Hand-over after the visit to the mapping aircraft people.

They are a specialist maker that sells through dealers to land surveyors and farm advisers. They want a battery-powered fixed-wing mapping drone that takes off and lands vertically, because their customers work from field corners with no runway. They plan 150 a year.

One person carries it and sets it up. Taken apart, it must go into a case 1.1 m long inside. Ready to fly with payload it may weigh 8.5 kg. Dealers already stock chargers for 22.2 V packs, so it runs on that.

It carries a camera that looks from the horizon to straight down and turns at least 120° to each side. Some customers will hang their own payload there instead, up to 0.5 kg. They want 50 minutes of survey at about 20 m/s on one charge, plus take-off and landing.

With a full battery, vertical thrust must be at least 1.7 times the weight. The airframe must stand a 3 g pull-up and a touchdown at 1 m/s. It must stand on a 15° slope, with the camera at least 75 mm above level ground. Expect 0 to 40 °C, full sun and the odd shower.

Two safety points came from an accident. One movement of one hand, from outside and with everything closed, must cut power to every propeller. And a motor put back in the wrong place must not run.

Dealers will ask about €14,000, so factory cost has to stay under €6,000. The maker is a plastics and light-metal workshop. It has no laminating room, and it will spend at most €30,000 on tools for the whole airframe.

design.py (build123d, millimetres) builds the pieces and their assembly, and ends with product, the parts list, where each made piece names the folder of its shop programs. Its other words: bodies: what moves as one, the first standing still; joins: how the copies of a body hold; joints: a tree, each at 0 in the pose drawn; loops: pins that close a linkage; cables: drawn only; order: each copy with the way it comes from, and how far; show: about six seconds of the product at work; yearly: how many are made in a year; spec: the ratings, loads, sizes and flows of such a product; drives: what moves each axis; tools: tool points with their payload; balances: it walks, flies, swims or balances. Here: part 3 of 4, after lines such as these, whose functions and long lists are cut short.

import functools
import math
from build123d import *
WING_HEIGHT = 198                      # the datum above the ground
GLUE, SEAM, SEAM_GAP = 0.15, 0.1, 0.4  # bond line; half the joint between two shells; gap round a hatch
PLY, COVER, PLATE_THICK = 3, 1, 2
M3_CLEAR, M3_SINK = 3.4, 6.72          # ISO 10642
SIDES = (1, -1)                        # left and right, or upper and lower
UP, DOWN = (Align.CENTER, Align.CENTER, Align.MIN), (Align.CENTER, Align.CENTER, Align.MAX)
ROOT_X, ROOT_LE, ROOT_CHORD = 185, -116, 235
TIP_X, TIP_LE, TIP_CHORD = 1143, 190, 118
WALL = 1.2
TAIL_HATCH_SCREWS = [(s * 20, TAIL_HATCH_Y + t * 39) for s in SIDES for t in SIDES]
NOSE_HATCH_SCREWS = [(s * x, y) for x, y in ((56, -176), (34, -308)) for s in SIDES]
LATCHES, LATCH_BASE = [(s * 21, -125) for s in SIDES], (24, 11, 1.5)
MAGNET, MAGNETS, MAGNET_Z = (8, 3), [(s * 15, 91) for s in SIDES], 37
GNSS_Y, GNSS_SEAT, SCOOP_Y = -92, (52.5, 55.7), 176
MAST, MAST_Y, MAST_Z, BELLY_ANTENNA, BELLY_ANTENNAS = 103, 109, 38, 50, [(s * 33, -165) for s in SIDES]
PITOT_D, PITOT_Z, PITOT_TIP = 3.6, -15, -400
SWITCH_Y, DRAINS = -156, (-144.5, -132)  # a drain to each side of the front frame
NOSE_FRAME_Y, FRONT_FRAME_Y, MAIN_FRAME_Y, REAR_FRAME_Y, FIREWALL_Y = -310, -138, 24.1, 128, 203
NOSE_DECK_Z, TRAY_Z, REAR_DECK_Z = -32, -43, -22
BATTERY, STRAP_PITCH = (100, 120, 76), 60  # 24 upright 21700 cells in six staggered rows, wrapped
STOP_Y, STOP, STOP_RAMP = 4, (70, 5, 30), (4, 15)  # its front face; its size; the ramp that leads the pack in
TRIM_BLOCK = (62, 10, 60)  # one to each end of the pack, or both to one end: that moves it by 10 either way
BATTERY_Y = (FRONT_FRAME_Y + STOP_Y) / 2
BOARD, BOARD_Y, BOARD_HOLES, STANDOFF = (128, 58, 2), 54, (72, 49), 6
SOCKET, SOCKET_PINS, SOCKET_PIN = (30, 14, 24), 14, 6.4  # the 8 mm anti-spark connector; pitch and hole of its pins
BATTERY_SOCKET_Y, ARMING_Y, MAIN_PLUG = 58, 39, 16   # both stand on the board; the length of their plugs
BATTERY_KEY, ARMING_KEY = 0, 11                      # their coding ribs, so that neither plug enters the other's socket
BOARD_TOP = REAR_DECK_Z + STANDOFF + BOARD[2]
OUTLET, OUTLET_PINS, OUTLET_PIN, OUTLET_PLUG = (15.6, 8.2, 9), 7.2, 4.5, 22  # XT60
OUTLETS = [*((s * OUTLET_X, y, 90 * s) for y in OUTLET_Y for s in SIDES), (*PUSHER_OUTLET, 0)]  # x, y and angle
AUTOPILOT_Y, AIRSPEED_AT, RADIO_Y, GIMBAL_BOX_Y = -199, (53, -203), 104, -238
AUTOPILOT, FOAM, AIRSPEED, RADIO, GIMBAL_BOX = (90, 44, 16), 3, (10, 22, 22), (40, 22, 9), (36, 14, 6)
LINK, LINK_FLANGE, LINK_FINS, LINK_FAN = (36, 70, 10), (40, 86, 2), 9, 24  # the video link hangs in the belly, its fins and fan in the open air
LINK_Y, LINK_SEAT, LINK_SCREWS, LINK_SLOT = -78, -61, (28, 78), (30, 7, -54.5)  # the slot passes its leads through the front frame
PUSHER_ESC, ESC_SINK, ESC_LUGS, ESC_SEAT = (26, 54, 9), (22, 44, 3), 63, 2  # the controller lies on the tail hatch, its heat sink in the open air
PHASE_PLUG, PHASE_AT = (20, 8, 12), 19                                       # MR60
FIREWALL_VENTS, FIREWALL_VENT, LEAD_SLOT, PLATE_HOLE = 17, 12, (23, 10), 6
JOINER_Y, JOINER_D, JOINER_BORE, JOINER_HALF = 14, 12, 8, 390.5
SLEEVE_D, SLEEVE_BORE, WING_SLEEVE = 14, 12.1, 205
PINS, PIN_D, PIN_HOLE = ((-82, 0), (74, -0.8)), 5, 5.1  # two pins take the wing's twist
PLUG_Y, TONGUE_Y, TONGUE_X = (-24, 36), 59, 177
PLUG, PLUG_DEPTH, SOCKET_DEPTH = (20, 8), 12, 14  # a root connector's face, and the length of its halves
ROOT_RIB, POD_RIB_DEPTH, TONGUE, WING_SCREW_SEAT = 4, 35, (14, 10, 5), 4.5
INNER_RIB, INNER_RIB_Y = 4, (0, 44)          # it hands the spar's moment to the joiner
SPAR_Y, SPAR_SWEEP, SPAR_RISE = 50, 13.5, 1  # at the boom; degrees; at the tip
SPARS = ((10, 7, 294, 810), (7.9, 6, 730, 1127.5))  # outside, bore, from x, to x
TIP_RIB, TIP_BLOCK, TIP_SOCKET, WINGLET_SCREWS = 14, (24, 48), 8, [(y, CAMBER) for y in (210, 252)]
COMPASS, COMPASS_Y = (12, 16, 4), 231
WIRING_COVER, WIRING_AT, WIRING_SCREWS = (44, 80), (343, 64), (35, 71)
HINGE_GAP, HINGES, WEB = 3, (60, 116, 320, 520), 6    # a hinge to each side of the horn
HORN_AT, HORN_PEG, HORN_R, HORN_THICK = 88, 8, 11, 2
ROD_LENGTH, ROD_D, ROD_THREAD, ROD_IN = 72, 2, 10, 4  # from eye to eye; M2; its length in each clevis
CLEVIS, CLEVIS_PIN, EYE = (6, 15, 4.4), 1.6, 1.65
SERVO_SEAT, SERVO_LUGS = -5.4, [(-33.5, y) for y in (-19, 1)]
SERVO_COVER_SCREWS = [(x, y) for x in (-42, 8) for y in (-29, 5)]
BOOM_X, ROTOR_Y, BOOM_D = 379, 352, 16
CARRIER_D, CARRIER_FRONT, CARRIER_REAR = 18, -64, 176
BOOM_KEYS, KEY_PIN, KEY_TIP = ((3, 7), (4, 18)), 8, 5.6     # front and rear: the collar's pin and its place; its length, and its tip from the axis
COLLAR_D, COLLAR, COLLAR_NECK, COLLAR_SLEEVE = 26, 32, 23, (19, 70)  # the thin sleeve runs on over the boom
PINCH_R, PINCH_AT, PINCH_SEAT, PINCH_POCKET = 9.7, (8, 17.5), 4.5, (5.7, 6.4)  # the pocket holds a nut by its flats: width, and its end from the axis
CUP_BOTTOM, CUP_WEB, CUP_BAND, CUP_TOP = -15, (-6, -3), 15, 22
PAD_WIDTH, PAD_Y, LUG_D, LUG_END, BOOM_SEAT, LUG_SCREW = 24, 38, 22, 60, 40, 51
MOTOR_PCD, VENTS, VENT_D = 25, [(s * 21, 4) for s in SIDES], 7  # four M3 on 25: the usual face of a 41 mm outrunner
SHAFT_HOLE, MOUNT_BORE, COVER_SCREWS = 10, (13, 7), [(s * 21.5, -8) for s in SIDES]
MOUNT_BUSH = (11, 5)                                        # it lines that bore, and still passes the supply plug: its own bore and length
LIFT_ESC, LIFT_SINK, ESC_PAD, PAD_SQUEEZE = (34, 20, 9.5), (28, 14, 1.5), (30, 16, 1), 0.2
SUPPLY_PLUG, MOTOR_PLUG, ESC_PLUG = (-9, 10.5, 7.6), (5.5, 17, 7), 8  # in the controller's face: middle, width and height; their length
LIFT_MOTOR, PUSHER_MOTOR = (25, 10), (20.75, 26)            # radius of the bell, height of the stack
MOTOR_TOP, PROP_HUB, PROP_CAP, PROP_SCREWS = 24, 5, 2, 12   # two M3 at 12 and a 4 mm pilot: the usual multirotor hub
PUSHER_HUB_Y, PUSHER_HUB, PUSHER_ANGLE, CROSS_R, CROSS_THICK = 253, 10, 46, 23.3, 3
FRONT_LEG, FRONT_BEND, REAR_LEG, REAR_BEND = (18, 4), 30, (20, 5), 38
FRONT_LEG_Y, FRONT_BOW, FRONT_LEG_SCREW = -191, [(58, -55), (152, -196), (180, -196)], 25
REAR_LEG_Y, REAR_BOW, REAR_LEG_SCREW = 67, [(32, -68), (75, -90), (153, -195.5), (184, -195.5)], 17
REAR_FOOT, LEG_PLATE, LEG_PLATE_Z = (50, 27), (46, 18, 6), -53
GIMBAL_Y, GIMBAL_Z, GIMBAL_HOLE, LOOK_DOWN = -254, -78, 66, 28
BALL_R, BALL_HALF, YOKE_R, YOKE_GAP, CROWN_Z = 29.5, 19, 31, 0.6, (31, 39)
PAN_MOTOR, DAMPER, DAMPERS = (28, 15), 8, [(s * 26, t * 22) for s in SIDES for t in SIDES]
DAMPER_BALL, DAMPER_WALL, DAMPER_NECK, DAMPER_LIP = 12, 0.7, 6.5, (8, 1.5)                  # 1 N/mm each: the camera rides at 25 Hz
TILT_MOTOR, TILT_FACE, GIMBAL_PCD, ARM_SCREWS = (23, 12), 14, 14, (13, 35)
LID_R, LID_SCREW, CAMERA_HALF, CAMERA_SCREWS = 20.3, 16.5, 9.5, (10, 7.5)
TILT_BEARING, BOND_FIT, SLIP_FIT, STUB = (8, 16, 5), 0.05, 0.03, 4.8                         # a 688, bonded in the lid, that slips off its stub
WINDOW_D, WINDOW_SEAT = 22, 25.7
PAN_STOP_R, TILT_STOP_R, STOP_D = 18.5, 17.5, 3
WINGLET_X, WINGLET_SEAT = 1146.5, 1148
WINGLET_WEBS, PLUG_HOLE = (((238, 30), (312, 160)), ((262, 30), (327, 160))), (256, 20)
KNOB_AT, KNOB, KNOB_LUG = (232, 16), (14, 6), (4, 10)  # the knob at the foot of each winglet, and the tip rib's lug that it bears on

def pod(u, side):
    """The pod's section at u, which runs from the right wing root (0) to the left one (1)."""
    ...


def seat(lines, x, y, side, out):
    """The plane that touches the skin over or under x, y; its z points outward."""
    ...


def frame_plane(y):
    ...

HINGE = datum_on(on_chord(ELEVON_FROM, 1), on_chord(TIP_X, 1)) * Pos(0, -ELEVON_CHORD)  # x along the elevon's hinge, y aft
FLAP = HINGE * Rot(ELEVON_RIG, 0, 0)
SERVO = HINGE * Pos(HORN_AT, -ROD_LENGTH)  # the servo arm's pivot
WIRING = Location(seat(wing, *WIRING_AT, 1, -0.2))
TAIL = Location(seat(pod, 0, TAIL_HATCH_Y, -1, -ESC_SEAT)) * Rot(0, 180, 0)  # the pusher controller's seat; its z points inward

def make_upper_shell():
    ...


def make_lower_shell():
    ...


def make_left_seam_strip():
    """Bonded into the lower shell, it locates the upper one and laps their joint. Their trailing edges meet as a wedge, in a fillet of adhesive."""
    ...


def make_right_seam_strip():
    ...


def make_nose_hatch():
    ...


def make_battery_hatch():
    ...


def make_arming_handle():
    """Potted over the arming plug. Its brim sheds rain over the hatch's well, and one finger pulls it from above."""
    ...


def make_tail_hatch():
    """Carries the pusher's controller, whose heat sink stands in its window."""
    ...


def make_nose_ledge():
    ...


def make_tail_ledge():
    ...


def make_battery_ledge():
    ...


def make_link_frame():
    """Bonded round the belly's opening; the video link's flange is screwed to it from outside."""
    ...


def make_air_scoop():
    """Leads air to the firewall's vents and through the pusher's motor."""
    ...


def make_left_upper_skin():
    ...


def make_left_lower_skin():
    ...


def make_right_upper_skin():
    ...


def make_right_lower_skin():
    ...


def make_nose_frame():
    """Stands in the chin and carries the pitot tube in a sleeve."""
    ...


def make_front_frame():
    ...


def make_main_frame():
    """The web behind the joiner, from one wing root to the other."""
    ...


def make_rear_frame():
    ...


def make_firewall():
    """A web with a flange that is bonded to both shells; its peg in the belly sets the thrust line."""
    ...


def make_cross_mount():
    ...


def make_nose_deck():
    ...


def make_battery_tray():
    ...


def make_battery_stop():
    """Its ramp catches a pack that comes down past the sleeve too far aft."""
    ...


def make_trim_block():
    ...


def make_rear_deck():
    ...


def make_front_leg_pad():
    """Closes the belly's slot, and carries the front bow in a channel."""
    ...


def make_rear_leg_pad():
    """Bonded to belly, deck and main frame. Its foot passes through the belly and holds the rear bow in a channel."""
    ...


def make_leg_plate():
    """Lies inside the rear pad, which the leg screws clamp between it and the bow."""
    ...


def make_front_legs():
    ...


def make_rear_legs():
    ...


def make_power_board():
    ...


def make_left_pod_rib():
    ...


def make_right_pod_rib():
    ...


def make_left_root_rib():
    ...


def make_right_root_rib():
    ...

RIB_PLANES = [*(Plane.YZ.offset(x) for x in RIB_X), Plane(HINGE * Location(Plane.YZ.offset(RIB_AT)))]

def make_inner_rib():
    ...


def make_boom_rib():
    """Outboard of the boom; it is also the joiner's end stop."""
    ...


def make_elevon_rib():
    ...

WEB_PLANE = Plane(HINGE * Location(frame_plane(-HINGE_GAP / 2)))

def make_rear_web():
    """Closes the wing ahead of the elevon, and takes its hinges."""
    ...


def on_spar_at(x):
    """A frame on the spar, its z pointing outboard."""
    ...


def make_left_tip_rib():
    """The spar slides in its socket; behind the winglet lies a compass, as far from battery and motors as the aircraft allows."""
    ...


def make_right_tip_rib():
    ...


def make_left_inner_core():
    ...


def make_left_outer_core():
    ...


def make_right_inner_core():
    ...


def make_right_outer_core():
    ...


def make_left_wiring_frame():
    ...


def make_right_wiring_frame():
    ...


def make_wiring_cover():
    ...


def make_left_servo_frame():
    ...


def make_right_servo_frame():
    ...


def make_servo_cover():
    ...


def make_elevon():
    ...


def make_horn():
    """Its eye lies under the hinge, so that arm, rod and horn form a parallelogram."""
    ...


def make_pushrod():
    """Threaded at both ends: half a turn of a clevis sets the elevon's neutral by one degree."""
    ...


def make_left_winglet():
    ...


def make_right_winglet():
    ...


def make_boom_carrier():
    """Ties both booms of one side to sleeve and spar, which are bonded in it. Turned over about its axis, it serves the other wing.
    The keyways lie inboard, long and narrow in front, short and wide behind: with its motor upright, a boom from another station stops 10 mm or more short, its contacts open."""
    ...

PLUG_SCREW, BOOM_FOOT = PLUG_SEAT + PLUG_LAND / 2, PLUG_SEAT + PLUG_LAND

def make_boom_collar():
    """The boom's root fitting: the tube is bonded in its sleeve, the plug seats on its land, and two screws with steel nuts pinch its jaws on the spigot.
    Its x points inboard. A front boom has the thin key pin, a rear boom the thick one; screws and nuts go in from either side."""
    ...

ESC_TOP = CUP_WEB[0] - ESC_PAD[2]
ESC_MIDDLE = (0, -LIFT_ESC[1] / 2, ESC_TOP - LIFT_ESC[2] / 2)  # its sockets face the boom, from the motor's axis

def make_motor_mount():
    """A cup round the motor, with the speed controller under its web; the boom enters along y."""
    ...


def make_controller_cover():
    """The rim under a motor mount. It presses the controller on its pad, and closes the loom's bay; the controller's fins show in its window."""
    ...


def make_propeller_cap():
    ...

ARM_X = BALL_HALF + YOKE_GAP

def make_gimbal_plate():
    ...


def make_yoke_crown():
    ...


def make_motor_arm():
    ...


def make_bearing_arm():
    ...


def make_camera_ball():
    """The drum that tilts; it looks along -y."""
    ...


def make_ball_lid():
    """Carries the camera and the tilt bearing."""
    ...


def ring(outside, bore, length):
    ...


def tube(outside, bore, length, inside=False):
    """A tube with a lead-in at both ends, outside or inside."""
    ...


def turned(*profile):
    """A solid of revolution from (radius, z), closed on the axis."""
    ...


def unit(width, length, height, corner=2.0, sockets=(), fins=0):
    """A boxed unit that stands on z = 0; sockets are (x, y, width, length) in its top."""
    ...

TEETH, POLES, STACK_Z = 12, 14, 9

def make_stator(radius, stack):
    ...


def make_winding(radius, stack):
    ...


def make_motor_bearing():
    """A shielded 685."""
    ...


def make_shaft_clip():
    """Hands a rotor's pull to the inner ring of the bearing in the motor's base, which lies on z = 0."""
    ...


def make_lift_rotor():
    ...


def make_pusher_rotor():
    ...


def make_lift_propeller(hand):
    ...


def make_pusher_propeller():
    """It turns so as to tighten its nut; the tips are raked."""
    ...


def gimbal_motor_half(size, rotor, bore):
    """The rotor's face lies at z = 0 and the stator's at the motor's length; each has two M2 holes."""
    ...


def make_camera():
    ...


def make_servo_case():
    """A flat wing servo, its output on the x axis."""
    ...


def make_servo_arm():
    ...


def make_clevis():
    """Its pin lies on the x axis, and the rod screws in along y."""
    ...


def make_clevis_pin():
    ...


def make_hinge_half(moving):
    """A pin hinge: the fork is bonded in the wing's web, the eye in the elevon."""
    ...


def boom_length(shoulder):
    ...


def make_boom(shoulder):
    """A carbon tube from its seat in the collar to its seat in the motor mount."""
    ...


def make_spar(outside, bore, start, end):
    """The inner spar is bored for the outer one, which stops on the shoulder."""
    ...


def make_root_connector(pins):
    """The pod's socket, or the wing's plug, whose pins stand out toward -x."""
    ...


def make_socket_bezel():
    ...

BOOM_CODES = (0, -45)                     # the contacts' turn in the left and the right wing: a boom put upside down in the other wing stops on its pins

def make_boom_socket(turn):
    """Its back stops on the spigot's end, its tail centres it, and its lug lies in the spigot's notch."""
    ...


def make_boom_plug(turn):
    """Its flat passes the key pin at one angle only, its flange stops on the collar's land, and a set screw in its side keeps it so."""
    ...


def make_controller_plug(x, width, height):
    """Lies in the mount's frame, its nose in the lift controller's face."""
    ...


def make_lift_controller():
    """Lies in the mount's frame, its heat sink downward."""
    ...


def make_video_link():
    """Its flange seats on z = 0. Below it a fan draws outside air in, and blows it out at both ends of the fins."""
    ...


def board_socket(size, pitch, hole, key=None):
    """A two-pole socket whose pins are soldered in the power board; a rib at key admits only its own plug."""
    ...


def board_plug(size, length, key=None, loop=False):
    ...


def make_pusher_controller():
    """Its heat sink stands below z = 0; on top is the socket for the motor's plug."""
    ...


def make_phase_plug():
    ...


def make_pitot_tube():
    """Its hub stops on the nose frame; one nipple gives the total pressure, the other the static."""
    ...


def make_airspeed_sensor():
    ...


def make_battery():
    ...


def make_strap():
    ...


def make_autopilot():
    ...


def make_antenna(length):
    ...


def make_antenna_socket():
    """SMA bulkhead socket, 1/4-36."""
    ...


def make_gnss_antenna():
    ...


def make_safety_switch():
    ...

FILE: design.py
def make_winglet_plug():
    return turned((2.45, -2.4), (2.45, 0), (3.6, 0), (3.2, 0.8))


def make_damper():
    """A hollow ball that is buttoned into the deck below z = 0, and into the plate above it."""
    (lip_d, lip), neck, bore = DAMPER_LIP, DAMPER_NECK / 2, DAMPER_NECK / 2 - 1.2
    foot, top = -PLY - lip, DAMPER + PLATE_THICK + lip
    with BuildPart() as damper:
        with BuildSketch(Plane.XZ):
            with BuildLine():
                Polyline((lip_d / 2, 0), (neck, 0), (neck, -PLY), (lip_d / 2, -PLY), (neck, foot), (bore, foot), (bore, 0.4), (lip_d / 2 - DAMPER_WALL, 0.4))
                ThreePointArc((lip_d / 2 - DAMPER_WALL, 0.4), (DAMPER_BALL / 2 - DAMPER_WALL, DAMPER / 2), (lip_d / 2 - DAMPER_WALL, DAMPER - 0.4))
                Polyline((lip_d / 2 - DAMPER_WALL, DAMPER - 0.4), (bore, DAMPER - 0.4), (bore, top), (neck, top), (lip_d / 2, top - lip), (neck, top - lip), (neck, DAMPER), (lip_d / 2, DAMPER))
                ThreePointArc((lip_d / 2, DAMPER), (DAMPER_BALL / 2, DAMPER / 2), (lip_d / 2, 0))
            make_face()
        revolve(axis=Axis.Z)
    return damper.part


def make_bush(hole, grip):
    """Lines a hole that cables pass; its flange lies on z = 0."""
    with BuildPart() as bush:
        add(turned((hole / 2 - 0.05, -grip), (hole / 2 - 0.05, 0), (hole / 2 + 0.9, 0), (hole / 2 + 0.9, 0.8)))
        Hole(hole / 2 - 0.6)
    return bush.part


def make_standoff():
    with BuildPart() as standoff:
        with BuildSketch():
            RegularPolygon(5.5 / 2, 6, major_radius=False)
        extrude(amount=STANDOFF)
        Cylinder(3 / 2, 6, align=DOWN)
        with Locations((0, 0, STANDOFF)):
            Hole(3 / 2, 4.5)
    return standoff.part


def thumb_screw(d, high, length):
    """An M3 screw with a fluted head."""
    with BuildPart() as screw:
        add(turned((1.5, -length), (1.5, 0), (d / 2, 0), (d / 2, high - 0.8), (d / 2 - 1, high)))
        with PolarLocations(d / 2 + 0.6, 8):
            Cylinder(1.3, high, align=UP, mode=Mode.SUBTRACT)
    return screw.part


def make_latch_base():
    with BuildPart() as base:
        with BuildSketch():
            SlotOverall(*LATCH_BASE[:2])
            Circle(3.2 / 2, mode=Mode.SUBTRACT)
        extrude(amount=LATCH_BASE[2])
        chamfer(base.faces().sort_by(Axis.Z)[-1].outer_wire().edges(), 0.5)
    return base.part


def make_pin(d, length):
    return turned((d / 2 - 0.3, 0), (d / 2, 0.3), (d / 2, length - 0.3), (d / 2 - 0.3, length))


def make_set_screw(d, length):
    with BuildPart() as screw:
        add(turned((d / 2 - 0.35, -length), (d / 2, 0.35 - length), (d / 2, 0)))
        with BuildSketch():
            RegularPolygon(d / 4, 6, major_radius=False)
        extrude(amount=-2, mode=Mode.SUBTRACT)
    return screw.part


HEADS = {("ISO4762", 2): (3.8, 2, 1.5), ("ISO4762", 2.5): (4.5, 2.5, 2), ("ISO4762", 3): (5.5, 3, 2.5), ("ISO7380", 2.5): (4.7, 1.5, 1.5), ("ISO7380", 3): (5.7, 1.65, 2),
         ("ISO7380", 4): (7.6, 2.2, 2.5), ("ISO10642", 3): (M3_SINK, 0, 2), ("TAPPING", 2.2): (4.2, 1.8, 1.5)}  # across, high, key


@functools.cache
def make_screw(standard, d, length):
    across, high, key = HEADS[standard, d]
    head = {"ISO4762": [(d / 2, 0), (across / 2, 0), (across / 2, high)], "ISO10642": [(d / 2, (d - across) / 2), (across / 2, 0)]}.get(
        standard, [(d / 2, 0), (across / 2, 0), (across / 2, 0.2 * high), (0.42 * across, 0.62 * high), (0.26 * across, high)])
    with BuildPart() as screw:
        add(turned((d / 2, -length), *head))
        with BuildSketch(Plane.XY.offset(high)):
            RegularPolygon(key / 2, 6, major_radius=False)
        extrude(amount=-0.4 * d, mode=Mode.SUBTRACT)
    return screw.part


def make_nut(d, flats, high, collar=0.0):
    with BuildPart() as nut:
        with BuildSketch():
            RegularPolygon(flats / 2, 6, major_radius=False)
        extrude(amount=high)
        if collar:
            Cylinder(0.47 * flats, high + collar, align=UP)
        Hole(d / 2)
    return nut.part


def make_insert(d, length):
    with BuildPart() as insert:
        Cylinder((d + 1) / 2, length, align=DOWN)
        Hole(d / 2)
    return insert.part


# ---------------------------------------------------------------- places

AIR = Pos(0, 0, WING_HEIGHT)
OVER, ABOUT = Rot(0, 180, 0), Rot(0, 0, 180)

ROTORS = {"front left": (1, -1), "front right": (-1, -1), "rear left": (1, 1), "rear right": (-1, 1)}
MOUNTS = [AIR * Pos(s * BOOM_X, t * ROTOR_Y) * Rot(0, 0, 90 + 90 * t) for s, t in ROTORS.values()]
SPIGOTS = [AIR * Pos(s * BOOM_X, CARRIER_REAR if t > 0 else CARRIER_FRONT) * Rot(90, 90 + 90 * t, 0) for s, t in ROTORS.values()]
ROOTS = [spigot * Rot(0, 0, 90 - 90 * s * t) for spigot, (s, t) in zip(SPIGOTS, ROTORS.values())]  # x points inboard
PINCHES = [spigot * Pos(-s * t * PINCH_R, 0, at) * Rot(-90, 0, 0) for spigot, (s, t) in zip(SPIGOTS, ROTORS.values()) for at in PINCH_AT]  # outboard; z points up
LIFT_BASES = [mount * Pos(0, 0, CUP_WEB[1]) * Rot(0, 0, 45) for mount in MOUNTS]
HUBS = [mount * Pos(0, 0, MOTOR_TOP) * Rot(0, 0, 90) for mount in MOUNTS]
CROSS = AIR * Pos(0, FIREWALL_Y) * Rot(-90, 0, 0)
PUSHER_BASE = CROSS * Pos(0, 0, CROSS_THICK) * Rot(0, 0, 45)
PUSHER_SEAT = AIR * Pos(0, PUSHER_HUB_Y + PUSHER_HUB) * Rot(-90, 0, 0)
YOKE = AIR * Pos(0, GIMBAL_Y, GIMBAL_Z)
BALL = YOKE * Rot(LOOK_DOWN, 0, 0)
PLATE = AIR * Pos(0, GIMBAL_Y, NOSE_DECK_Z + DAMPER)
BOARD_POSTS = [AIR * Pos(0, BOARD_Y, REAR_DECK_Z) * post for post in GridLocations(*BOARD_HOLES, 2, 2)]
POWER_SOCKETS = [AIR * Pos(0, y, BOARD_TOP) for y in (BATTERY_SOCKET_Y, ARMING_Y)]
OUTLET_SOCKETS = [AIR * Pos(x, y, BOARD_TOP) * Rot(0, 0, angle) for x, y, angle in OUTLETS]
FIREWALL_INSERTS = [CROSS * Rot(0, 0, 45) * place for place in PolarLocations(CROSS_R, 4)]
LINK_SEATS = [AIR * Pos(0, LINK_Y, LINK_SEAT) * at * OVER for at in GridLocations(*LINK_SCREWS, 2, 2)]
ANTENNA_SOCKETS = [AIR * Pos(0, MAST_Y, MAST_Z), *(AIR * Pos(*at, NOSE_DECK_Z - PLY) * OVER for at in BELLY_ANTENNAS)]
ROD_EYES = [SERVO * Pos(0, 0, -HORN_R), SERVO * Pos(0, ROD_LENGTH, -HORN_R) * Rot(180, 0, 0)]
FRONT_LEG_SEATS, REAR_LEG_SEATS = ([AIR * Pos(s * x, y, half[0][1] + section[1] / 2) * OVER for s in SIDES] for x, y, half, section in
                                   ((FRONT_LEG_SCREW, FRONT_LEG_Y, FRONT_BOW, FRONT_LEG), (REAR_LEG_SCREW, REAR_LEG_Y, REAR_BOW, REAR_LEG)))
HATCH_SEATS = [*((*at, 1) for at in NOSE_HATCH_SCREWS), *((*at, -1) for at in TAIL_HATCH_SCREWS)]


def along_x(x):
    """A frame at x whose z points along +x, and whose own x and y are the y and z outside it."""
    return Location(Plane.YZ.offset(x))


def along_y(y):
    return Location(frame_plane(y))


def on_pod(x, y, out, side=1):
    return AIR * Location(seat(pod, x, y, side, out))


def both(*places, turn=Location()):
    """These places in the left wing, then their opposites in the right one, where the piece is turned to suit."""
    flip = lambda v: Vector(-v.X, v.Y, v.Z)
    opposite = lambda plane: Location(Plane(flip(plane.origin), x_dir=-flip(plane.x_dir), z_dir=flip(plane.z_dir)))
    return [*(AIR * place for place in places), *(AIR * opposite(Plane(place)) * turn for place in places)]


def both_flat(place, thickness):
    return both(place, turn=OVER * Pos(0, 0, -thickness))


def pair(place, x=0.0, y=0.0):
    return [place * Pos(s * x, s * y) for s in SIDES]


def lay(piece, places):
    return [place * piece for place in places]


def motor_bearings(stack, *bases):
    return [base * Pos(0, 0, z) for base in bases for z in (0, STACK_Z + stack - 4)]


if __name__ == "__main__":
    assembly = Compound(children=[
        AIR * make_lower_shell(),  # Lower shell-1
        AIR * make_upper_shell(),  # Upper shell-1
        AIR * make_left_seam_strip(),  # Left seam strip-1
        AIR * make_right_seam_strip(),  # Right seam strip-1
        AIR * make_nose_hatch(),  # Nose hatch-1
        AIR * make_tail_hatch(),  # Tail hatch-1
        AIR * make_tail_ledge(),  # Tail ledge-1
        AIR * make_battery_hatch(),  # Battery hatch-1
        AIR * make_nose_ledge(),  # Nose ledge-1
        AIR * make_battery_ledge(),  # Battery ledge-1
        AIR * make_air_scoop(),  # Air scoop-1
        *lay(make_insert(2.5, 5), [on_pod(x, y, -0.5, side) for x, y, side in HATCH_SEATS]),  # Hatch insert
        *lay(make_screw("ISO7380", 2.5, 6), [on_pod(x, y, WALL, side) for x, y, side in HATCH_SEATS]),  # Hatch screw
        *lay(make_insert(3, 5), [on_pod(*at, -0.5) for at in LATCHES]),  # Latch insert
        *lay(make_latch_base(), [on_pod(*at, WALL + GLUE) for at in LATCHES]),  # Latch base
        *lay(thumb_screw(10, 4, 8), [on_pod(*at, WALL + GLUE + LATCH_BASE[2]) for at in LATCHES]),  # Hatch latch
        *lay(turned((MAGNET[0] / 2, 0), (MAGNET[0] / 2, MAGNET[1])), [AIR * Pos(*at, MAGNET_Z + z) for z in (-MAGNET[1], 0) for at in MAGNETS]),  # Magnet
        AIR * make_nose_frame(),  # Nose frame-1
        AIR * along_y(FRONT_FRAME_Y) * make_front_frame(),  # Front frame-1
        AIR * along_y(MAIN_FRAME_Y) * make_main_frame(),  # Main frame-1
        AIR * along_y(REAR_FRAME_Y) * make_rear_frame(),  # Rear frame-1
        AIR * make_firewall(),  # Firewall-1
        *lay(make_insert(2.5, 5), FIREWALL_INSERTS),  # Firewall insert
        AIR * Pos(0, 0, NOSE_DECK_Z - PLY) * make_nose_deck(),  # Nose deck-1
        AIR * Pos(0, 0, REAR_DECK_Z - PLY) * make_rear_deck(),  # Rear deck-1
        AIR * Pos(0, 0, TRAY_Z - PLY) * make_battery_tray(),  # Battery tray-1
        AIR * Pos(0, STOP_Y, TRAY_Z) * make_battery_stop(),  # Battery stop-1
        *lay(make_trim_block(), [AIR * Pos(0, 0, TRAY_Z + TRIM_BLOCK[2] / 2) * along_y(y) for y in (FRONT_FRAME_Y + TRIM_BLOCK[1], STOP_Y)]),  # Trim block
        AIR * make_front_leg_pad(),  # Front leg pad-1
        AIR * make_rear_leg_pad(),  # Rear leg pad-1
        AIR * Pos(0, FRONT_LEG_Y) * make_front_legs(),  # Front legs-1
        AIR * Pos(0, REAR_LEG_Y) * make_rear_legs(),  # Rear legs-1
        *lay(make_insert(4, 6), FRONT_LEG_SEATS),  # Leg insert
        *lay(make_screw("ISO7380", 4, 10), [place * Pos(0, 0, FRONT_LEG[1]) for place in FRONT_LEG_SEATS]),  # Leg screw
        AIR * Pos(0, REAR_LEG_Y, LEG_PLATE_Z) * make_leg_plate(),  # Leg plate-1
        *lay(make_screw("ISO7380", 4, 25), [place * Pos(0, 0, REAR_LEG[1]) for place in REAR_LEG_SEATS]),  # Rear leg screw

        AIR * Pos(0, BATTERY_Y, TRAY_Z) * make_battery(),  # Battery-1
        *lay(make_strap(), pair(AIR * Pos(0, BATTERY_Y, TRAY_Z), y=STRAP_PITCH / 2)),  # Battery strap
        POWER_SOCKETS[0] * board_socket(SOCKET, SOCKET_PINS, SOCKET_PIN, BATTERY_KEY),  # Power socket-1
        POWER_SOCKETS[1] * board_socket(SOCKET, SOCKET_PINS, SOCKET_PIN, ARMING_KEY),  # Arming socket-1
        POWER_SOCKETS[0] * Pos(0, 0, SOCKET[2]) * board_plug(SOCKET, MAIN_PLUG, BATTERY_KEY),  # Battery plug-1
        POWER_SOCKETS[1] * Pos(0, 0, SOCKET[2]) * board_plug(SOCKET, MAIN_PLUG, ARMING_KEY, loop=True),  # Arming plug-1
        AIR * make_arming_handle(),  # Arming handle-1
        *lay(board_socket(OUTLET, OUTLET_PINS, OUTLET_PIN), OUTLET_SOCKETS),  # Outlet socket
        *lay(board_plug(OUTLET, OUTLET_PLUG), [place * Pos(0, 0, OUTLET[2]) for place in OUTLET_SOCKETS]),  # Outlet plug
        AIR * Pos(0, BOARD_Y, REAR_DECK_Z + STANDOFF) * make_power_board(),  # Power board-1
        *lay(make_standoff(), BOARD_POSTS),  # Standoff
        *lay(make_nut(3, 5.5, 2.4), [post * Pos(0, 0, -PLY) * OVER for post in BOARD_POSTS]),  # Standoff nut
        *lay(make_screw("ISO7380", 3, 6), [post * Pos(0, 0, STANDOFF + BOARD[2]) for post in BOARD_POSTS]),  # Board screw
        AIR * Pos(0, AUTOPILOT_Y, NOSE_DECK_Z) * unit(AUTOPILOT[0] - 6, AUTOPILOT[1] - 4, FOAM),  # Autopilot pad-1
        AIR * Pos(0, AUTOPILOT_Y, NOSE_DECK_Z + FOAM) * make_autopilot(),  # Autopilot-1
        AIR * make_link_frame(),  # Link frame-1
        *lay(make_insert(2.5, 5), LINK_SEATS),  # Link insert
        AIR * Pos(0, LINK_Y, LINK_SEAT) * make_video_link(),  # Video link-1
        *lay(make_screw("ISO7380", 2.5, 6), [place * Pos(0, 0, LINK_FLANGE[2]) for place in LINK_SEATS]),  # Link screw
        AIR * Pos(0, RADIO_Y, REAR_DECK_Z) * unit(*RADIO),  # Telemetry radio-1
        AIR * Pos(*AIRSPEED_AT, NOSE_DECK_Z) * make_airspeed_sensor(),  # Airspeed sensor-1
        AIR * Pos(0, 0, PITOT_Z) * along_y(NOSE_FRAME_Y) * make_pitot_tube(),  # Pitot tube-1
        AIR * Pos(0, GNSS_Y, GNSS_SEAT[1]) * make_gnss_antenna(),  # Satellite antenna-1
        AIR * Pos(0, GNSS_Y, GNSS_SEAT[0]) * OVER * make_nut(8, 13, 4),  # Antenna nut-1
        *lay(make_antenna_socket(), ANTENNA_SOCKETS),  # Antenna socket
        *lay(make_nut(6.35, 8, 2), [place * Pos(0, 0, -grip) * OVER for place, grip in zip(ANTENNA_SOCKETS, (6, PLY, PLY))]),  # Socket nut
        ANTENNA_SOCKETS[0] * Pos(0, 0, 2) * make_antenna(MAST),  # Mast antenna-1
        *lay(make_antenna(BELLY_ANTENNA), [place * Pos(0, 0, 2) for place in ANTENNA_SOCKETS[1:]]),  # Video antenna
        on_pod(0, SWITCH_Y, WALL, -1) * make_safety_switch(),  # Safety switch-1
        on_pod(0, SWITCH_Y, -0.15, -1) * OVER * make_nut(8, 13, 4),  # Switch nut-1

        CROSS * make_cross_mount(),  # Cross mount-1
        *lay(make_screw("ISO4762", 2.5, 8), [place * Pos(0, 0, CROSS_THICK) for place in FIREWALL_INSERTS]),  # Cross screw
        PUSHER_BASE * make_stator(*PUSHER_MOTOR),  # Pusher stator-1
        PUSHER_BASE * make_winding(*PUSHER_MOTOR),  # Pusher winding-1
        PUSHER_BASE * make_pusher_rotor(),  # Pusher rotor-1
        *lay(make_motor_bearing(), motor_bearings(PUSHER_MOTOR[1], PUSHER_BASE)),  # Pusher bearing
        PUSHER_BASE * make_shaft_clip(),  # Pusher clip-1
        AIR * TAIL * make_pusher_controller(),  # Pusher controller-1
        *lay(make_screw("TAPPING", 2.2, 6.5), pair(AIR * TAIL * Pos(0, 0, 6), y=ESC_LUGS / 2)),  # Pusher controller screw
        AIR * TAIL * Pos(0, PHASE_AT, PUSHER_ESC[2]) * make_phase_plug(),  # Phase plug-1
        AIR * along_y(PUSHER_HUB_Y + PUSHER_HUB) * Rot(0, 0, 90 + PUSHER_ANGLE) * make_pusher_propeller(),  # Pusher propeller-1
        PUSHER_SEAT * ring(12, 6.4, 1.6),  # Pusher washer-1
        PUSHER_SEAT * Pos(0, 0, 1.6) * make_nut(6, 10, 5.2, 1.8),  # Pusher nut-1

        AIR * make_left_pod_rib(),  # Left pod rib-1
        AIR * make_right_pod_rib(),  # Right pod rib-1
        AIR * Pos(0, JOINER_Y) * along_x(-ROOT_X) * tube(SLEEVE_D, SLEEVE_BORE, 2 * ROOT_X, inside=True),  # Pod sleeve-1
        AIR * Pos(0, JOINER_Y) * along_x(-JOINER_HALF) * tube(JOINER_D, JOINER_BORE, 2 * JOINER_HALF),  # Wing joiner-1
        *lay(tube(SLEEVE_D, SLEEVE_BORE, WING_SLEEVE, inside=True), both(Pos(0, JOINER_Y) * along_x(ROOT_X + 0.2))),  # Wing sleeve
        *lay(turned((PIN_D / 2 - 0.5, 0), (PIN_D / 2, 0.5), (PIN_D / 2, 23.5), (PIN_D / 2 - 0.5, 24)), both(*(along_x(ROOT_X - PLUG_DEPTH) * Pos(*at) for at in PINS))),  # Incidence pin
        *lay(make_root_connector(False), both(*(Pos(ROOT_X, y) for y in PLUG_Y), turn=ABOUT)),  # Root socket
        *lay(make_socket_bezel(), both(*(Pos(ROOT_X, y) for y in PLUG_Y), turn=ABOUT)),  # Socket bezel
        *lay(make_root_connector(True), both(*(Pos(ROOT_X, y) for y in PLUG_Y), turn=ABOUT)),  # Root plug
        *lay(make_insert(3, 5), both(Pos(TONGUE_X, TONGUE_Y, TONGUE[2] / 2))),  # Tongue insert
        *lay(make_screw("ISO7380", 3, 6), both(Pos(TONGUE_X, TONGUE_Y, WING_SCREW_SEAT))),  # Wing screw
        AIR * make_left_lower_skin(),  # Left lower skin-1
        AIR * make_left_upper_skin(),  # Left upper skin-1
        AIR * make_right_lower_skin(),  # Right lower skin-1
        AIR * make_right_upper_skin(),  # Right upper skin-1
        AIR * make_left_root_rib(),  # Left root rib-1
        AIR * make_right_root_rib(),  # Right root rib-1
        *lay(make_spar(*SPARS[0]), both(on_spar_at(SPARS[0][2]))),  # Inner spar
        *lay(make_spar(*SPARS[1]), both(on_spar_at(SPARS[1][2]))),  # Outer spar
        *lay(make_inner_rib(), both_flat(Location(RIB_PLANES[0]), INNER_RIB)),  # Inner rib
        *lay(make_boom_rib(), both_flat(Location(RIB_PLANES[1]), PLY)),  # Boom rib
        *lay(make_elevon_rib(), both_flat(Location(RIB_PLANES[2]), PLY)),  # Elevon rib
        AIR * make_left_inner_core(),  # Left inner core-1
        AIR * make_left_outer_core(),  # Left outer core-1
        AIR * make_right_inner_core(),  # Right inner core-1
        AIR * make_right_outer_core(),  # Right outer core-1
        *lay(make_rear_web(), both_flat(Location(WEB_PLANE), WEB)),  # Rear web
        AIR * make_left_tip_rib(),  # Left tip rib-1
        AIR * make_right_tip_rib(),  # Right tip rib-1
        AIR * make_left_winglet(),  # Left winglet-1
        AIR * make_right_winglet(),  # Right winglet-1
        *lay(make_insert(3, 6), both(*(along_x(TIP_X) * Pos(*at) for at in WINGLET_SCREWS))),  # Winglet insert
        *lay(make_screw("ISO7380", 3, 10), both(*(along_x(WINGLET_SEAT) * Pos(*at) for at in WINGLET_SCREWS))),  # Winglet screw
        *lay(make_insert(3, 5), both(along_x(TIP_X) * Pos(*KNOB_AT) * OVER)),  # Knob insert
        *lay(thumb_screw(*KNOB, 8), both(along_x(TIP_X - KNOB_LUG[0]) * Pos(*KNOB_AT) * OVER)),  # Winglet knob
        *lay(unit(*COMPASS, 1), both(Pos(TIP_X - COMPASS[0] / 2 - 0.8, COMPASS_Y, SPAR_RISE - COMPASS[2] / 2))),  # Compass
        *lay(make_winglet_plug(), both(along_x(WINGLET_X - 3.2) * Pos(*PLUG_HOLE) * OVER)),  # Winglet plug
        AIR * make_left_wiring_frame(),  # Left wiring frame-1
        AIR * make_right_wiring_frame(),  # Right wiring frame-1
        *lay(make_wiring_cover(), both(WIRING)),  # Wiring cover
        *lay(make_screw("TAPPING", 2.2, 6.5), both(*(WIRING * Pos(0, 0, COVER) * at for at in GridLocations(*WIRING_SCREWS, 2, 2)))),  # Wiring cover screw

        AIR * make_left_servo_frame(),  # Left servo frame-1
        AIR * make_right_servo_frame(),  # Right servo frame-1
        *lay(make_servo_case(), both(SERVO, turn=OVER)),  # Servo case
        *lay(make_servo_arm(), both(SERVO, turn=ABOUT)),  # Servo arm
        *lay(make_screw("TAPPING", 2.2, 6.5), both(*(SERVO * Pos(*at, -0.75) * OVER for at in SERVO_LUGS))),  # Servo screw
        *lay(make_servo_cover(), both_flat(SERVO * Pos(0, 0, SERVO_SEAT - COVER), COVER)),  # Servo cover
        *lay(make_screw("TAPPING", 2.2, 6.5), both(*(SERVO * Pos(*at, SERVO_SEAT - COVER) * OVER for at in SERVO_COVER_SCREWS))),  # Servo cover screw
        *lay(make_pushrod(), both(ROD_EYES[0])),  # Pushrod
        *lay(make_clevis(), both(*ROD_EYES)),  # Clevis
        *lay(make_clevis_pin(), [eye * along_x(CLEVIS[0] / 2) for eye in both(*ROD_EYES)]),  # Clevis pin
        *lay(make_nut(ROD_D, 4, 1.6), [eye * along_y(CLEVIS[1] + 1.6) for eye in both(*ROD_EYES)]),  # Clevis nut
        *lay(make_elevon(), both(FLAP, turn=OVER)),  # Elevon
        *lay(make_horn(), both(FLAP * Pos(HORN_AT, 0))),  # Horn
        *lay(make_hinge_half(False), both(*(HINGE * Pos(x, 0) for x in HINGES))),  # Hinge fork
        *lay(make_hinge_half(True), both(*(FLAP * Pos(x, 0) for x in HINGES))),  # Hinge eye

        *lay(make_boom_carrier(), both(Pos(BOOM_X, 0), turn=OVER)),  # Boom carrier
        *lay(make_boom(CARRIER_FRONT), [spigot * Pos(0, 0, BOOM_FOOT) for spigot in SPIGOTS[:2]]),  # Front boom
        *lay(make_boom(CARRIER_REAR), [spigot * Pos(0, 0, BOOM_FOOT) for spigot in SPIGOTS[2:]]),  # Rear boom
        *lay(make_boom_socket(BOOM_CODES[0]), ROOTS[::2]),  # Left boom socket
        *lay(make_boom_socket(BOOM_CODES[1]), ROOTS[1::2]),  # Right boom socket
        *lay(make_boom_plug(BOOM_CODES[0]), ROOTS[::2]),  # Left boom plug
        *lay(make_boom_plug(BOOM_CODES[1]), ROOTS[1::2]),  # Right boom plug
        *lay(make_boom_collar(), ROOTS),  # Boom collar
        *lay(make_pin(BOOM_KEYS[0][0], KEY_PIN), [root * along_x(KEY_TIP) * Pos(0, BOOM_KEYS[0][1]) for root in ROOTS[:2]]),  # Front key pin
        *lay(make_pin(BOOM_KEYS[1][0], KEY_PIN), [root * along_x(KEY_TIP) * Pos(0, BOOM_KEYS[1][1]) for root in ROOTS[2:]]),  # Rear key pin
        *lay(make_set_screw(3, 5), [root * along_x(COLLAR_SLEEVE[0] / 2) * Pos(0, PLUG_SCREW) for root in ROOTS]),  # Plug screw
        *lay(make_screw("ISO4762", 3, 14), [place * Pos(0, 0, PINCH_SEAT) for place in PINCHES]),  # Collar screw
        *lay(make_nut(3, 5.5, 2.4, 1.6), [place * OVER * Pos(0, 0, PINCH_SEAT) for place in PINCHES]),  # Collar nut
        *lay(make_motor_mount(), MOUNTS),  # Motor mount
        *lay(ring(MOUNT_BORE[0] - 0.1, *MOUNT_BUSH), [mount * along_y(BOOM_SEAT) for mount in MOUNTS]),  # Mount grommet
        *lay(make_screw("ISO7380", 2.5, 4), [mount * Pos(0, LUG_SCREW, -LUG_D / 2) * OVER for mount in MOUNTS]),  # Mount screw
        *lay(make_stator(*LIFT_MOTOR), LIFT_BASES),  # Lift stator
        *lay(make_winding(*LIFT_MOTOR), LIFT_BASES),  # Lift winding
        *lay(make_lift_rotor(), [hub * Pos(0, 0, CUP_WEB[1] - MOTOR_TOP) for hub in HUBS]),  # Lift rotor
        *lay(make_motor_bearing(), motor_bearings(LIFT_MOTOR[1], *LIFT_BASES)),  # Lift bearing
        *lay(make_shaft_clip(), LIFT_BASES),  # Lift clip
        *lay(make_screw("ISO10642", 3, 8), [base * Pos(0, 0, -3) * at * OVER for base in (*LIFT_BASES, PUSHER_BASE) for at in PolarLocations(MOTOR_PCD / 2, 4)]),  # Motor screw
        *lay(make_lift_controller(), MOUNTS),  # Lift controller
        *lay(unit(*ESC_PAD[:2], ESC_PAD[2] + PAD_SQUEEZE), [mount * Pos(*ESC_MIDDLE[:2], ESC_TOP) for mount in MOUNTS]),  # Controller pad
        *lay(make_controller_plug(*SUPPLY_PLUG), MOUNTS),  # Supply plug
        *lay(make_controller_plug(*MOTOR_PLUG), MOUNTS),  # Motor plug
        *lay(make_controller_cover(), MOUNTS),  # Controller cover
        *lay(make_screw("ISO4762", 2, 6), [mount * Pos(*at, CUP_WEB[0] - 3) * OVER for mount in MOUNTS for at in COVER_SCREWS]),  # Controller cover screw
        *lay(make_lift_propeller(-1), HUBS[::3]),  # Clockwise propeller
        *lay(make_lift_propeller(1), HUBS[1:3]),  # Anticlockwise propeller
        *lay(make_propeller_cap(), [hub * Pos(0, 0, PROP_HUB) for hub in HUBS]),  # Propeller cap
        *lay(make_screw("ISO7380", 3, 12), [at for hub in HUBS for at in pair(hub * Pos(0, 0, PROP_HUB + PROP_CAP), PROP_SCREWS / 2)]),  # Propeller screw

        *lay(make_damper(), [PLATE * Pos(*at, -DAMPER) for at in DAMPERS]),  # Damper
        PLATE * make_gimbal_plate(),  # Gimbal plate-1
        PLATE * Pos(0, -PAN_STOP_R, PLATE_THICK) * make_screw("ISO7380", STOP_D, 16),  # Stop screw-1
        PLATE * Pos(0, -PAN_STOP_R) * OVER * make_nut(STOP_D, 5.5, 2.4),  # Stop nut-1
        PLATE * Pos(0, 0, PLATE_THICK) * make_bush(PLATE_HOLE, PLATE_THICK),  # Plate grommet-1
        PLATE * Pos(0, GIMBAL_BOX_Y - GIMBAL_Y, PLATE_THICK) * unit(*GIMBAL_BOX, 1),  # Gimbal controller-1
        YOKE * Pos(0, 0, CROWN_Z[1]) * gimbal_motor_half(PAN_MOTOR, False, 5),  # Pan stator-1
        YOKE * Pos(0, 0, CROWN_Z[1]) * gimbal_motor_half(PAN_MOTOR, True, 5),  # Pan rotor-1
        *lay(make_screw("ISO4762", 2, 5), pair(PLATE * Pos(0, 0, PLATE_THICK), GIMBAL_PCD / 2)),  # Pan stator screw
        YOKE * make_yoke_crown(),  # Yoke crown-1
        *lay(make_screw("ISO4762", 2, 6), pair(YOKE * Pos(0, 0, CROWN_Z[1] - 3) * OVER, y=GIMBAL_PCD / 2)),  # Crown screw
        YOKE * make_motor_arm(),  # Motor arm-1
        YOKE * ABOUT * make_bearing_arm(),  # Bearing arm-1
        *lay(make_insert(2, 4), [at for turn in PolarLocations(0, 2) for at in pair(YOKE * turn * along_x(ARM_X) * Pos(0, ARM_SCREWS[1]), ARM_SCREWS[0])]),  # Crown insert
        *lay(make_screw("ISO4762", 2, 6), [at for turn in PolarLocations(0, 2) for at in pair(YOKE * turn * along_x(ARM_X + 3) * Pos(0, ARM_SCREWS[1]), ARM_SCREWS[0])]),  # Arm screw
        YOKE * along_x(TILT_FACE) * gimbal_motor_half(TILT_MOTOR, False, 3),  # Tilt stator-1
        BALL * along_x(TILT_FACE) * gimbal_motor_half(TILT_MOTOR, True, 3),  # Tilt rotor-1
        *lay(make_screw("ISO4762", 2, 5), pair(YOKE * along_x(TILT_FACE + TILT_MOTOR[1] + 2), GIMBAL_PCD / 2)),  # Tilt stator screw
        *lay(make_screw("ISO4762", 2, 5), pair(BALL * along_x(TILT_FACE - 2) * OVER, y=GIMBAL_PCD / 2)),  # Tilt rotor screw
        BALL * along_x(-BALL_HALF) * ring(TILT_BEARING[1], 10.66, TILT_BEARING[2]),  # Tilt bearing outer ring-1
        BALL * along_x(-BALL_HALF) * ring(10.6, *TILT_BEARING[::2]),  # Tilt bearing inner ring-1
        BALL * make_camera_ball(),  # Camera ball-1
        BALL * make_ball_lid(),  # Ball lid-1
        *lay(make_insert(2, 4), pair(BALL * along_x(2 - BALL_HALF) * OVER, y=LID_SCREW)),  # Ball insert
        *lay(make_screw("ISO4762", 2, 6), pair(BALL * along_x(-BALL_HALF) * OVER, y=LID_SCREW)),  # Lid screw
        BALL * make_camera(),  # Camera-1
        *lay(make_screw("ISO4762", 2, 12), pair(BALL * along_x(-BALL_HALF) * Pos(CAMERA_SCREWS[0], 0) * OVER, y=CAMERA_SCREWS[1])),  # Camera screw
        BALL * along_y(-WINDOW_SEAT) * turned((WINDOW_D / 2, 0), (WINDOW_D / 2, 1.5)),  # Window-1
    ])


# ---------------------------------------------------------------- the product

WHITE, BLACK, RED, ANODISED = "white paint", "black plastic", "#d8141a paint", "black anodised"

ALLOY, STRONG_ALLOY = "aluminium 6061-T6", "aluminium 7075-T6"
X, Y, Z = Vector(1, 0, 0), Vector(0, 1, 0), Vector(0, 0, 1)
WINGS = {"left": 1, "right": -1}


def made(material, finish, *names):
    return {name: {"folder": name.lower().replace(" ", "_"), "material": material, "finish": finish} for name in names}


def standard(size, *names, finish="blackened steel"):
    return {name: {"bought": size, "finish": finish, **({"material": "stainless steel 304"} if finish == "blackened steel" else {})} for name in names}


def bought(what, grams, finish=BLACK, **more):
    return {"bought": what, "grams": grams, "finish": finish, **more}


def thread(d, pitch, start, end, places=((0, 0),), male=False):
    return [{"male": male, "d": d, "pitch": pitch, "from": [x, y, start], "to": [x, y, end]} for x, y in places]


def carbon(outside, bore, length, kind=""):
    return bought(f"carbon tube {outside:g} x {bore:g}{kind}", round(1.55e-3 * math.pi * (outside ** 2 - bore ** 2) / 4 * length), "#161616 plastic", material="carbon fibre")


def some(name, each=1, part=0):
    """The names of one share of a piece's copies."""
    return [f"{name}-{part * each + k + 1}" for k in range(each)]


def one(*names, part=0):
    return [f"{name}-{part + 1}" for name in names]


def joined(how, copies, *others):
    return [[copy, other, how] for copy in copies for other in others]


def put(copies, way=None, travel=20):
    return {"put": copies, **({"from": [round(c, 5) for c in way], "travel": travel} if way else {})}


def group(name, way, travel, *steps):
    """Built aside, then put in as one."""
    return [{"group": name, "steps": list(steps)}, put(["@" + name], way, travel)]


def each_along(name, places, part=0):
    return [put([copy], Plane(place).z_dir, 15) for copy, place in zip(some(name, len(places), part), places)]


def hinge(name, on, place, axis, **more):
    return {"name": name, "type": "hinge", "on": on, "moves": name, "at": list(place.position), "axis": list(axis), **more}


def handed(side, vector):
    return Vector(side * vector.X, vector.Y, vector.Z)


def cable(d, finish, corners, bodies=None, place=AIR, bend=3.6):
    """A cable along these corners, rounded to a radius of bend diameters; bodies names what carries each corner."""
    corners = [(place * Pos(corner)).position for corner in corners]
    bodies, ways = bodies or ["airframe"] * len(corners), [(b - a).normalized() for a, b in zip(corners, corners[1:])]
    points = [(bodies[0], corners[0], ways[0])]
    for body, corner, into, out in zip(bodies[1:], corners[1:], ways, ways[1:]):
        back = bend * d * math.tan(math.radians(into.get_angle(out)) / 2)
        points += [(body, corner - into * back, into), (body, corner + out * back, out)] if back > 0.01 else [(body, corner, out)]
    points.append((bodies[-1], corners[-1], ways[-1]))
    return {"d": round(d, 2), "finish": finish, "through": [[body, [round(c, 2) for c in at], [round(c, 4) for c in way]] for body, at, way in points]}


LIFT, PUSHER = "brushless outrunner motor 4110 480 rpm/V 6S 50 A", "brushless outrunner motor 3526 560 rpm/V 6S 55 A"
PAN, TILT = "hollow-shaft gimbal motor 2208 12 V with encoder", "hollow-shaft gimbal motor 1806 12 V with encoder"
SERVO_UNIT, PIN_HINGE = "digital wing servo 10 mm 6 V 0.8 N m, metal gears", "stainless pin hinge 3 mm"
ROOT_SOCKET = "blind-mate connector socket in a floating bezel, 2 x 60 A and 7 signal pins"
BASE_THREADS = thread(3, 0.5, 0, 6, [(s * MOTOR_PCD / 2, t * MOTOR_PCD / 2) for s, t in ((1, 0), (0, 1), (-1, 0), (0, -1))])
PUSHER_STUD = PUSHER_HUB_Y - FIREWALL_Y - CROSS_THICK
pieces = {
    **made("ASA", WHITE, "Lower shell", "Upper shell", "Left lower skin", "Left upper skin", "Right lower skin", "Right upper skin", "Wiring cover", "Servo cover"),
    **made("PA12", WHITE, "Nose hatch", "Battery hatch", "Tail hatch", "Air scoop", "Yoke crown", "Motor arm", "Bearing arm", "Camera ball", "Ball lid"),
    **made("PA12", "white plastic", "Nose frame", "Nose ledge", "Battery ledge", "Tail ledge", "Link frame", "Firewall", "Battery stop", "Front leg pad", "Rear leg pad", "Horn",
           *(f"{side} {name}" for side in ("Left", "Right") for name in ("seam strip", "pod rib", "root rib", "tip rib", "wiring frame", "servo frame"))),
    **made("PA12", RED, "Left winglet", "Right winglet"),
    **made("PA12", "black paint", "Controller cover", "Arming handle"),
    **made("plywood", "plywood", "Front frame", "Main frame", "Rear frame", "Nose deck", "Rear deck", "Battery tray", "Boom rib", "Elevon rib", "Rear web"),
    **made("foam", "white foam", *(f"{side} {name} core" for side in ("Left", "Right") for name in ("inner", "outer"))),  # extruded polystyrene
    **made("foam", "dark grey foam", "Trim block"),  # expanded polypropylene
    **made("spruce", WHITE, "Elevon"),
    **made(ALLOY, ANODISED, "Leg plate", "Cross mount", "Gimbal plate", "Propeller cap", "Motor mount", "Boom collar"),
    **made(STRONG_ALLOY, "light grey paint", "Front legs", "Rear legs"),
    **made(STRONG_ALLOY, "aluminium", "Boom carrier", "Inner rib"),
    **made("stainless steel 304", "stainless steel", "Pushrod"),
    **made("FR4", "green plastic", "Power board"),

    "Lift stator": bought(LIFT, 72, "dark grey paint", threads=BASE_THREADS),
    "Lift winding": bought(LIFT, 42, "copper"),
    "Lift rotor": bought(LIFT, 58, ANODISED, threads=thread(3, 0.5, MOTOR_TOP - CUP_WEB[1], MOTOR_TOP - CUP_WEB[1] - 6, [(s * PROP_SCREWS / 2, 0) for s in SIDES])),
    "Lift bearing": bought(LIFT, 2, "steel"),
    "Lift clip": bought(LIFT, 0.1, "blackened steel"),
    "Pusher stator": bought(PUSHER, 95, "dark grey paint", threads=BASE_THREADS),
    "Pusher winding": bought(PUSHER, 45, "copper"),
    "Pusher rotor": bought(PUSHER, 65, ANODISED, threads=thread(6, 1, PUSHER_STUD + PUSHER_HUB + 10, PUSHER_STUD + PUSHER_HUB - 1, male=True)),
    "Pusher bearing": bought(PUSHER, 2, "steel"),
    "Pusher clip": bought(PUSHER, 0.1, "blackened steel"),
    "Lift controller": bought("brushless speed controller 6S 60 A with heat sink, supply and motor sockets", 22, RED),
    "Controller pad": bought("adhesive thermal gap pad 1.2 mm", 1, "grey rubber", material="silicone"),
    "Supply plug": bought("keyed bullet plug, 2 x 60 A and 2 signal pins", 3, "#e8b818 plastic"),
    "Motor plug": bought("keyed bullet plug, 3 x 60 A", 4, "#e8b818 plastic"),
    "Pusher controller": bought("brushless speed controller 6S 60 A, with lugs, heat sink and MR60 socket", 48, RED),
    "Phase plug": bought("MR60 plug, 3 x 60 A", 5, "#e8b818 plastic"),
    "Clockwise propeller": bought("carbon propeller 15 x 5 inch, clockwise", 22, "#1c1c1c plastic", material="carbon fibre"),
    "Anticlockwise propeller": bought("carbon propeller 15 x 5 inch, anticlockwise", 22, "#1c1c1c plastic", material="carbon fibre"),
    "Pusher propeller": bought("carbon propeller 12.5 x 8 inch", 25, "#1c1c1c plastic", material="carbon fibre"),
    "Servo case": bought(SERVO_UNIT, 25, "dark grey paint"),
    "Servo arm": bought(SERVO_UNIT, 1, "aluminium"),
    "Hinge fork": bought(PIN_HINGE, 0.4, "stainless steel", material="stainless steel 304"),
    "Hinge eye": bought(PIN_HINGE, 0.7, "stainless steel", material="stainless steel 304"),
    "Clevis": bought("aluminium clevis M2", 0.5, "aluminium", threads=[
        {"male": False, "d": ROD_D, "pitch": 0.4, "from": [0, CLEVIS[1], 0], "to": [0, CLEVIS[1] - ROD_IN - 2, 0]},
        {"male": False, "d": CLEVIS_PIN, "pitch": 0.35, "from": [-HORN_THICK / 2 - 0.3, 0, 0], "to": [-CLEVIS[0] / 2, 0, 0]}]),
    "Clevis pin": bought("clevis pin 1.6 with threaded end", 0.1, "stainless steel", threads=thread(CLEVIS_PIN, 0.35, -CLEVIS[0], 1.8 - CLEVIS[0], male=True)),
    "Pan stator": bought(PAN, 22, "dark grey paint", threads=thread(2, 0.4, PAN_MOTOR[1], PAN_MOTOR[1] - 4.3, [(s * GIMBAL_PCD / 2, 0) for s in SIDES])),
    "Pan rotor": bought(PAN, 17, ANODISED, threads=thread(2, 0.4, 0, 4.3, [(0, s * GIMBAL_PCD / 2) for s in SIDES])),
    "Tilt stator": bought(TILT, 12, "dark grey paint", threads=thread(2, 0.4, TILT_MOTOR[1], TILT_MOTOR[1] - 4.3, [(s * GIMBAL_PCD / 2, 0) for s in SIDES])),
    "Tilt rotor": bought(TILT, 9, ANODISED, threads=thread(2, 0.4, 0, 4.3, [(0, s * GIMBAL_PCD / 2) for s in SIDES])),
    **standard("BEARING 688", "Tilt bearing outer ring", "Tilt bearing inner ring", finish="steel"),
    "Camera": bought("camera module 12 V 2 W with lens and inertial sensor", 22, threads=[
        {"male": False, "d": 2, "pitch": 0.4, "from": [-CAMERA_HALF, CAMERA_SCREWS[0], s * CAMERA_SCREWS[1]], "to": [4 - CAMERA_HALF, CAMERA_SCREWS[0], s * CAMERA_SCREWS[1]]} for s in SIDES]),
    "Window": bought("coated glass window 22 x 1.5", 1.5, "#30343a glass", material="glass"),
    "Gimbal controller": bought("two-axis brushless gimbal controller 12 V", 6),
    "Damper": bought("hollow gimbal damper ball 12 x 8, 30 Shore A, 1 N/mm", 0.5, "black rubber", material="silicone"),

    "Battery": bought("lithium-ion battery 6S4P 21700 22.2 V 20 Ah 240 A with 200 A fuse, protection and thermistor", 1800, "#2a3f66 plastic"),
    "Battery strap": bought("hook-and-loop battery strap 16 mm", 6, "black fabric", material="fabric", flexible=True),
    "Power socket": bought("anti-spark board socket 8 mm, 200 A, 300 A peak, coding A", 20),
    "Arming socket": bought("anti-spark board socket 8 mm, 200 A, 300 A peak, coding B", 20),
    "Battery plug": bought("anti-spark plug 8 mm, 200 A, 300 A peak, coding A, with an outlet at each end", 22),
    "Arming plug": bought("anti-spark arming plug 8 mm, 200 A, 300 A peak, coding B, with wire loop", 30, "#c8161a plastic"),
    "Outlet socket": bought("XT60 board socket 60 A", 3, "#e8b818 plastic"),
    "Outlet plug": bought("XT60 plug 60 A with side outlet", 5, "#e8b818 plastic"),
    "Root socket": bought(ROOT_SOCKET, 5),
    "Socket bezel": bought(ROOT_SOCKET, 1, "black rubber", material="rubber"),
    "Root plug": bought("blind-mate connector plug, 2 x 60 A and 7 signal pins", 5),
    "Left boom socket": bought("blind-mate connector socket 11 mm with key lug, 2 x 60 A and 2 signal pins, coding A", 4),
    "Right boom socket": bought("blind-mate connector socket 11 mm with key lug, 2 x 60 A and 2 signal pins, coding B with contacts turned 45 degrees", 4),
    "Left boom plug": bought("flanged blind-mate connector plug 11 mm, floating contacts, 2 x 60 A and 2 signal pins, coding A", 4),
    "Right boom plug": bought("flanged blind-mate connector plug 11 mm, floating contacts, 2 x 60 A and 2 signal pins, coding B with contacts turned 45 degrees", 4),
    "Autopilot": bought("autopilot on its carrier board 5 V 3 W, with inertial sensors and barometer", 75, "#d9701c plastic"),
    "Compass": bought("compass module 6 V, CAN bus", 1.5),
    "Autopilot pad": bought("adhesive damping foam 3 mm", 2, "dark grey foam", material="foam"),
    "Video link": bought("flange-mounted digital video transmitter 12 V 6 W, with heat sink and blower", 68, ANODISED),
    "Telemetry radio": bought("telemetry and control radio 5 V 1 W", 15),
    "Airspeed sensor": bought("differential pressure sensor 5 V", 5),
    "Pitot tube": bought("pitot-static tube 3.6 mm with two hose nipples", 4, "dark grey paint", material="stainless steel 304"),
    "Satellite antenna": bought("GNSS receiver with antenna 5 V, M8 stud", 18, threads=thread(8, 1, 0, -9, male=True)),
    "Antenna socket": bought("SMA bulkhead socket", 3, "brass", threads=[*thread(6.35, 0.706, 8, 2, male=True), *thread(6.35, 0.706, -9, 0, male=True)]),
    "Socket nut": bought("SMA panel nut 1/4-36", 0.4, "brass", threads=thread(6.35, 0.706, 0, 2)),
    "Mast antenna": bought("SMA whip antenna 900 MHz", 9, threads=thread(6.35, 0.706, 0, 8)),
    "Video antenna": bought("SMA whip antenna 2.4 GHz", 6, threads=thread(6.35, 0.706, 0, 8)),
    "Safety switch": bought("lit push button 8 mm, 5 V", 2, "#c8161a plastic", threads=thread(8, 1, -10, 0, male=True)),
    "Standoff": bought("brass standoff M3 x 6, stud and socket", 1.3, "brass", threads=[*thread(3, 0.5, 0, -6, male=True), *thread(3, 0.5, STANDOFF, STANDOFF - 4.5)]),
    "Hatch latch": bought("captive thumb screw M3 x 8 with locking patch", 1, ANODISED, threads=thread(3, 0.5, -3, -8, male=True)),
    "Latch base": bought("retainer plate for a captive thumb screw", 0.8, ANODISED),
    "Winglet knob": bought("aluminium thumb screw M3 x 8 with locking patch", 2.5, ANODISED, threads=thread(3, 0.5, 0, -8, male=True)),
    "Winglet plug": bought("blanking plug 5 mm", 0.1, material="PA6"),
    "Mount grommet": bought("cable grommet, sleeve 13 x 11 x 5", 0.2, material="PA6"),
    "Plate grommet": bought("flanged cable grommet 6 mm", 0.1, material="PA6"),
    # The tubes are bought cut, chamfered, bored and drilled to drawing
    "Wing joiner": carbon(JOINER_D, JOINER_BORE, 2 * JOINER_HALF),
    "Pod sleeve": carbon(SLEEVE_D, SLEEVE_BORE, 2 * ROOT_X),
    "Wing sleeve": carbon(SLEEVE_D, SLEEVE_BORE, WING_SLEEVE, ", wound at 45 degrees"),  # it carries the boom's twist to the root
    "Inner spar": carbon(*SPARS[0][:2], SPARS[0][3] - SPARS[0][2]),
    "Outer spar": carbon(*SPARS[1][:2], SPARS[1][3] - SPARS[1][2]),
    "Front boom": carbon(BOOM_D, BOOM_D - 2, boom_length(CARRIER_FRONT)),
    "Rear boom": carbon(BOOM_D, BOOM_D - 2, boom_length(CARRIER_REAR)),

    # Screws and plain nuts on metal threads take a medium thread locker, or have a locking patch near plastics; neither is listed as a join
    **standard("INSERT M2x4", "Crown insert", "Ball insert", finish="brass"),
    **standard("INSERT M2.5x5", "Hatch insert", "Link insert", "Firewall insert", finish="brass"),
    **standard("INSERT M3x5", "Latch insert", "Tongue insert", "Knob insert", finish="brass"),
    **standard("INSERT M3x6", "Winglet insert", finish="brass"),
    **standard("INSERT M4x6", "Leg insert", finish="brass"),
    **standard("ISO4762 M2x5", "Pan stator screw", "Tilt stator screw", "Tilt rotor screw", finish="stainless steel"),
    **standard("ISO4762 M2x6", "Crown screw", "Arm screw", "Lid screw", "Controller cover screw", finish="stainless steel"),
    **standard("ISO4762 M2x12", "Camera screw", finish="stainless steel"),
    **standard("ISO4762 M2.5x8", "Cross screw"),
    **standard("ISO7380 M2.5x6", "Hatch screw", "Link screw", finish="stainless steel"),
    **standard("ISO7380 M2.5x4", "Mount screw"),
    **standard("ISO7380 M3x6", "Board screw", "Wing screw", finish="stainless steel"),
    **standard("ISO4762 M3x14", "Collar screw"),
    **standard("ISO4026 M3x5", "Plug screw"),
    **standard("ISO7380 M3x10", "Winglet screw"),
    **standard("ISO7380 M3x12", "Propeller screw"),
    **standard("ISO7380 M3x16", "Stop screw", finish="stainless steel"),
    **standard("ISO7380 M4x10", "Leg screw", finish="stainless steel"),
    **standard("ISO7380 M4x25", "Rear leg screw", finish="stainless steel"),
    **standard("ISO10642 M3x8", "Motor screw"),
    **standard("TAPPING 2.2x6.5", "Wiring cover screw", "Servo screw", "Servo cover screw", "Pusher controller screw", finish="stainless steel"),
    **standard("ISO4032 M3", "Standoff nut", "Stop nut", finish="stainless steel"),
    **standard("ISO4032 M2", "Clevis nut", finish="stainless steel"),
    **standard("ISO4035 M8x1", "Antenna nut", "Switch nut", finish="stainless steel"),
    **standard("ISO10511 M3", "Collar nut", finish="zinc steel"),
    **standard("ISO7040 M6", "Pusher nut", finish="zinc steel"),
    **standard("ISO7089 M6", "Pusher washer", finish="zinc steel"),
    **standard("ISO2338 5x24", "Incidence pin", finish="stainless steel"),
    **standard("ISO2338 3x8", "Front key pin", finish="stainless steel"),
    **standard("ISO2338 4x8", "Rear key pin", finish="stainless steel"),
    **standard("MAGNET 8x3", "Magnet", finish="nickel")}
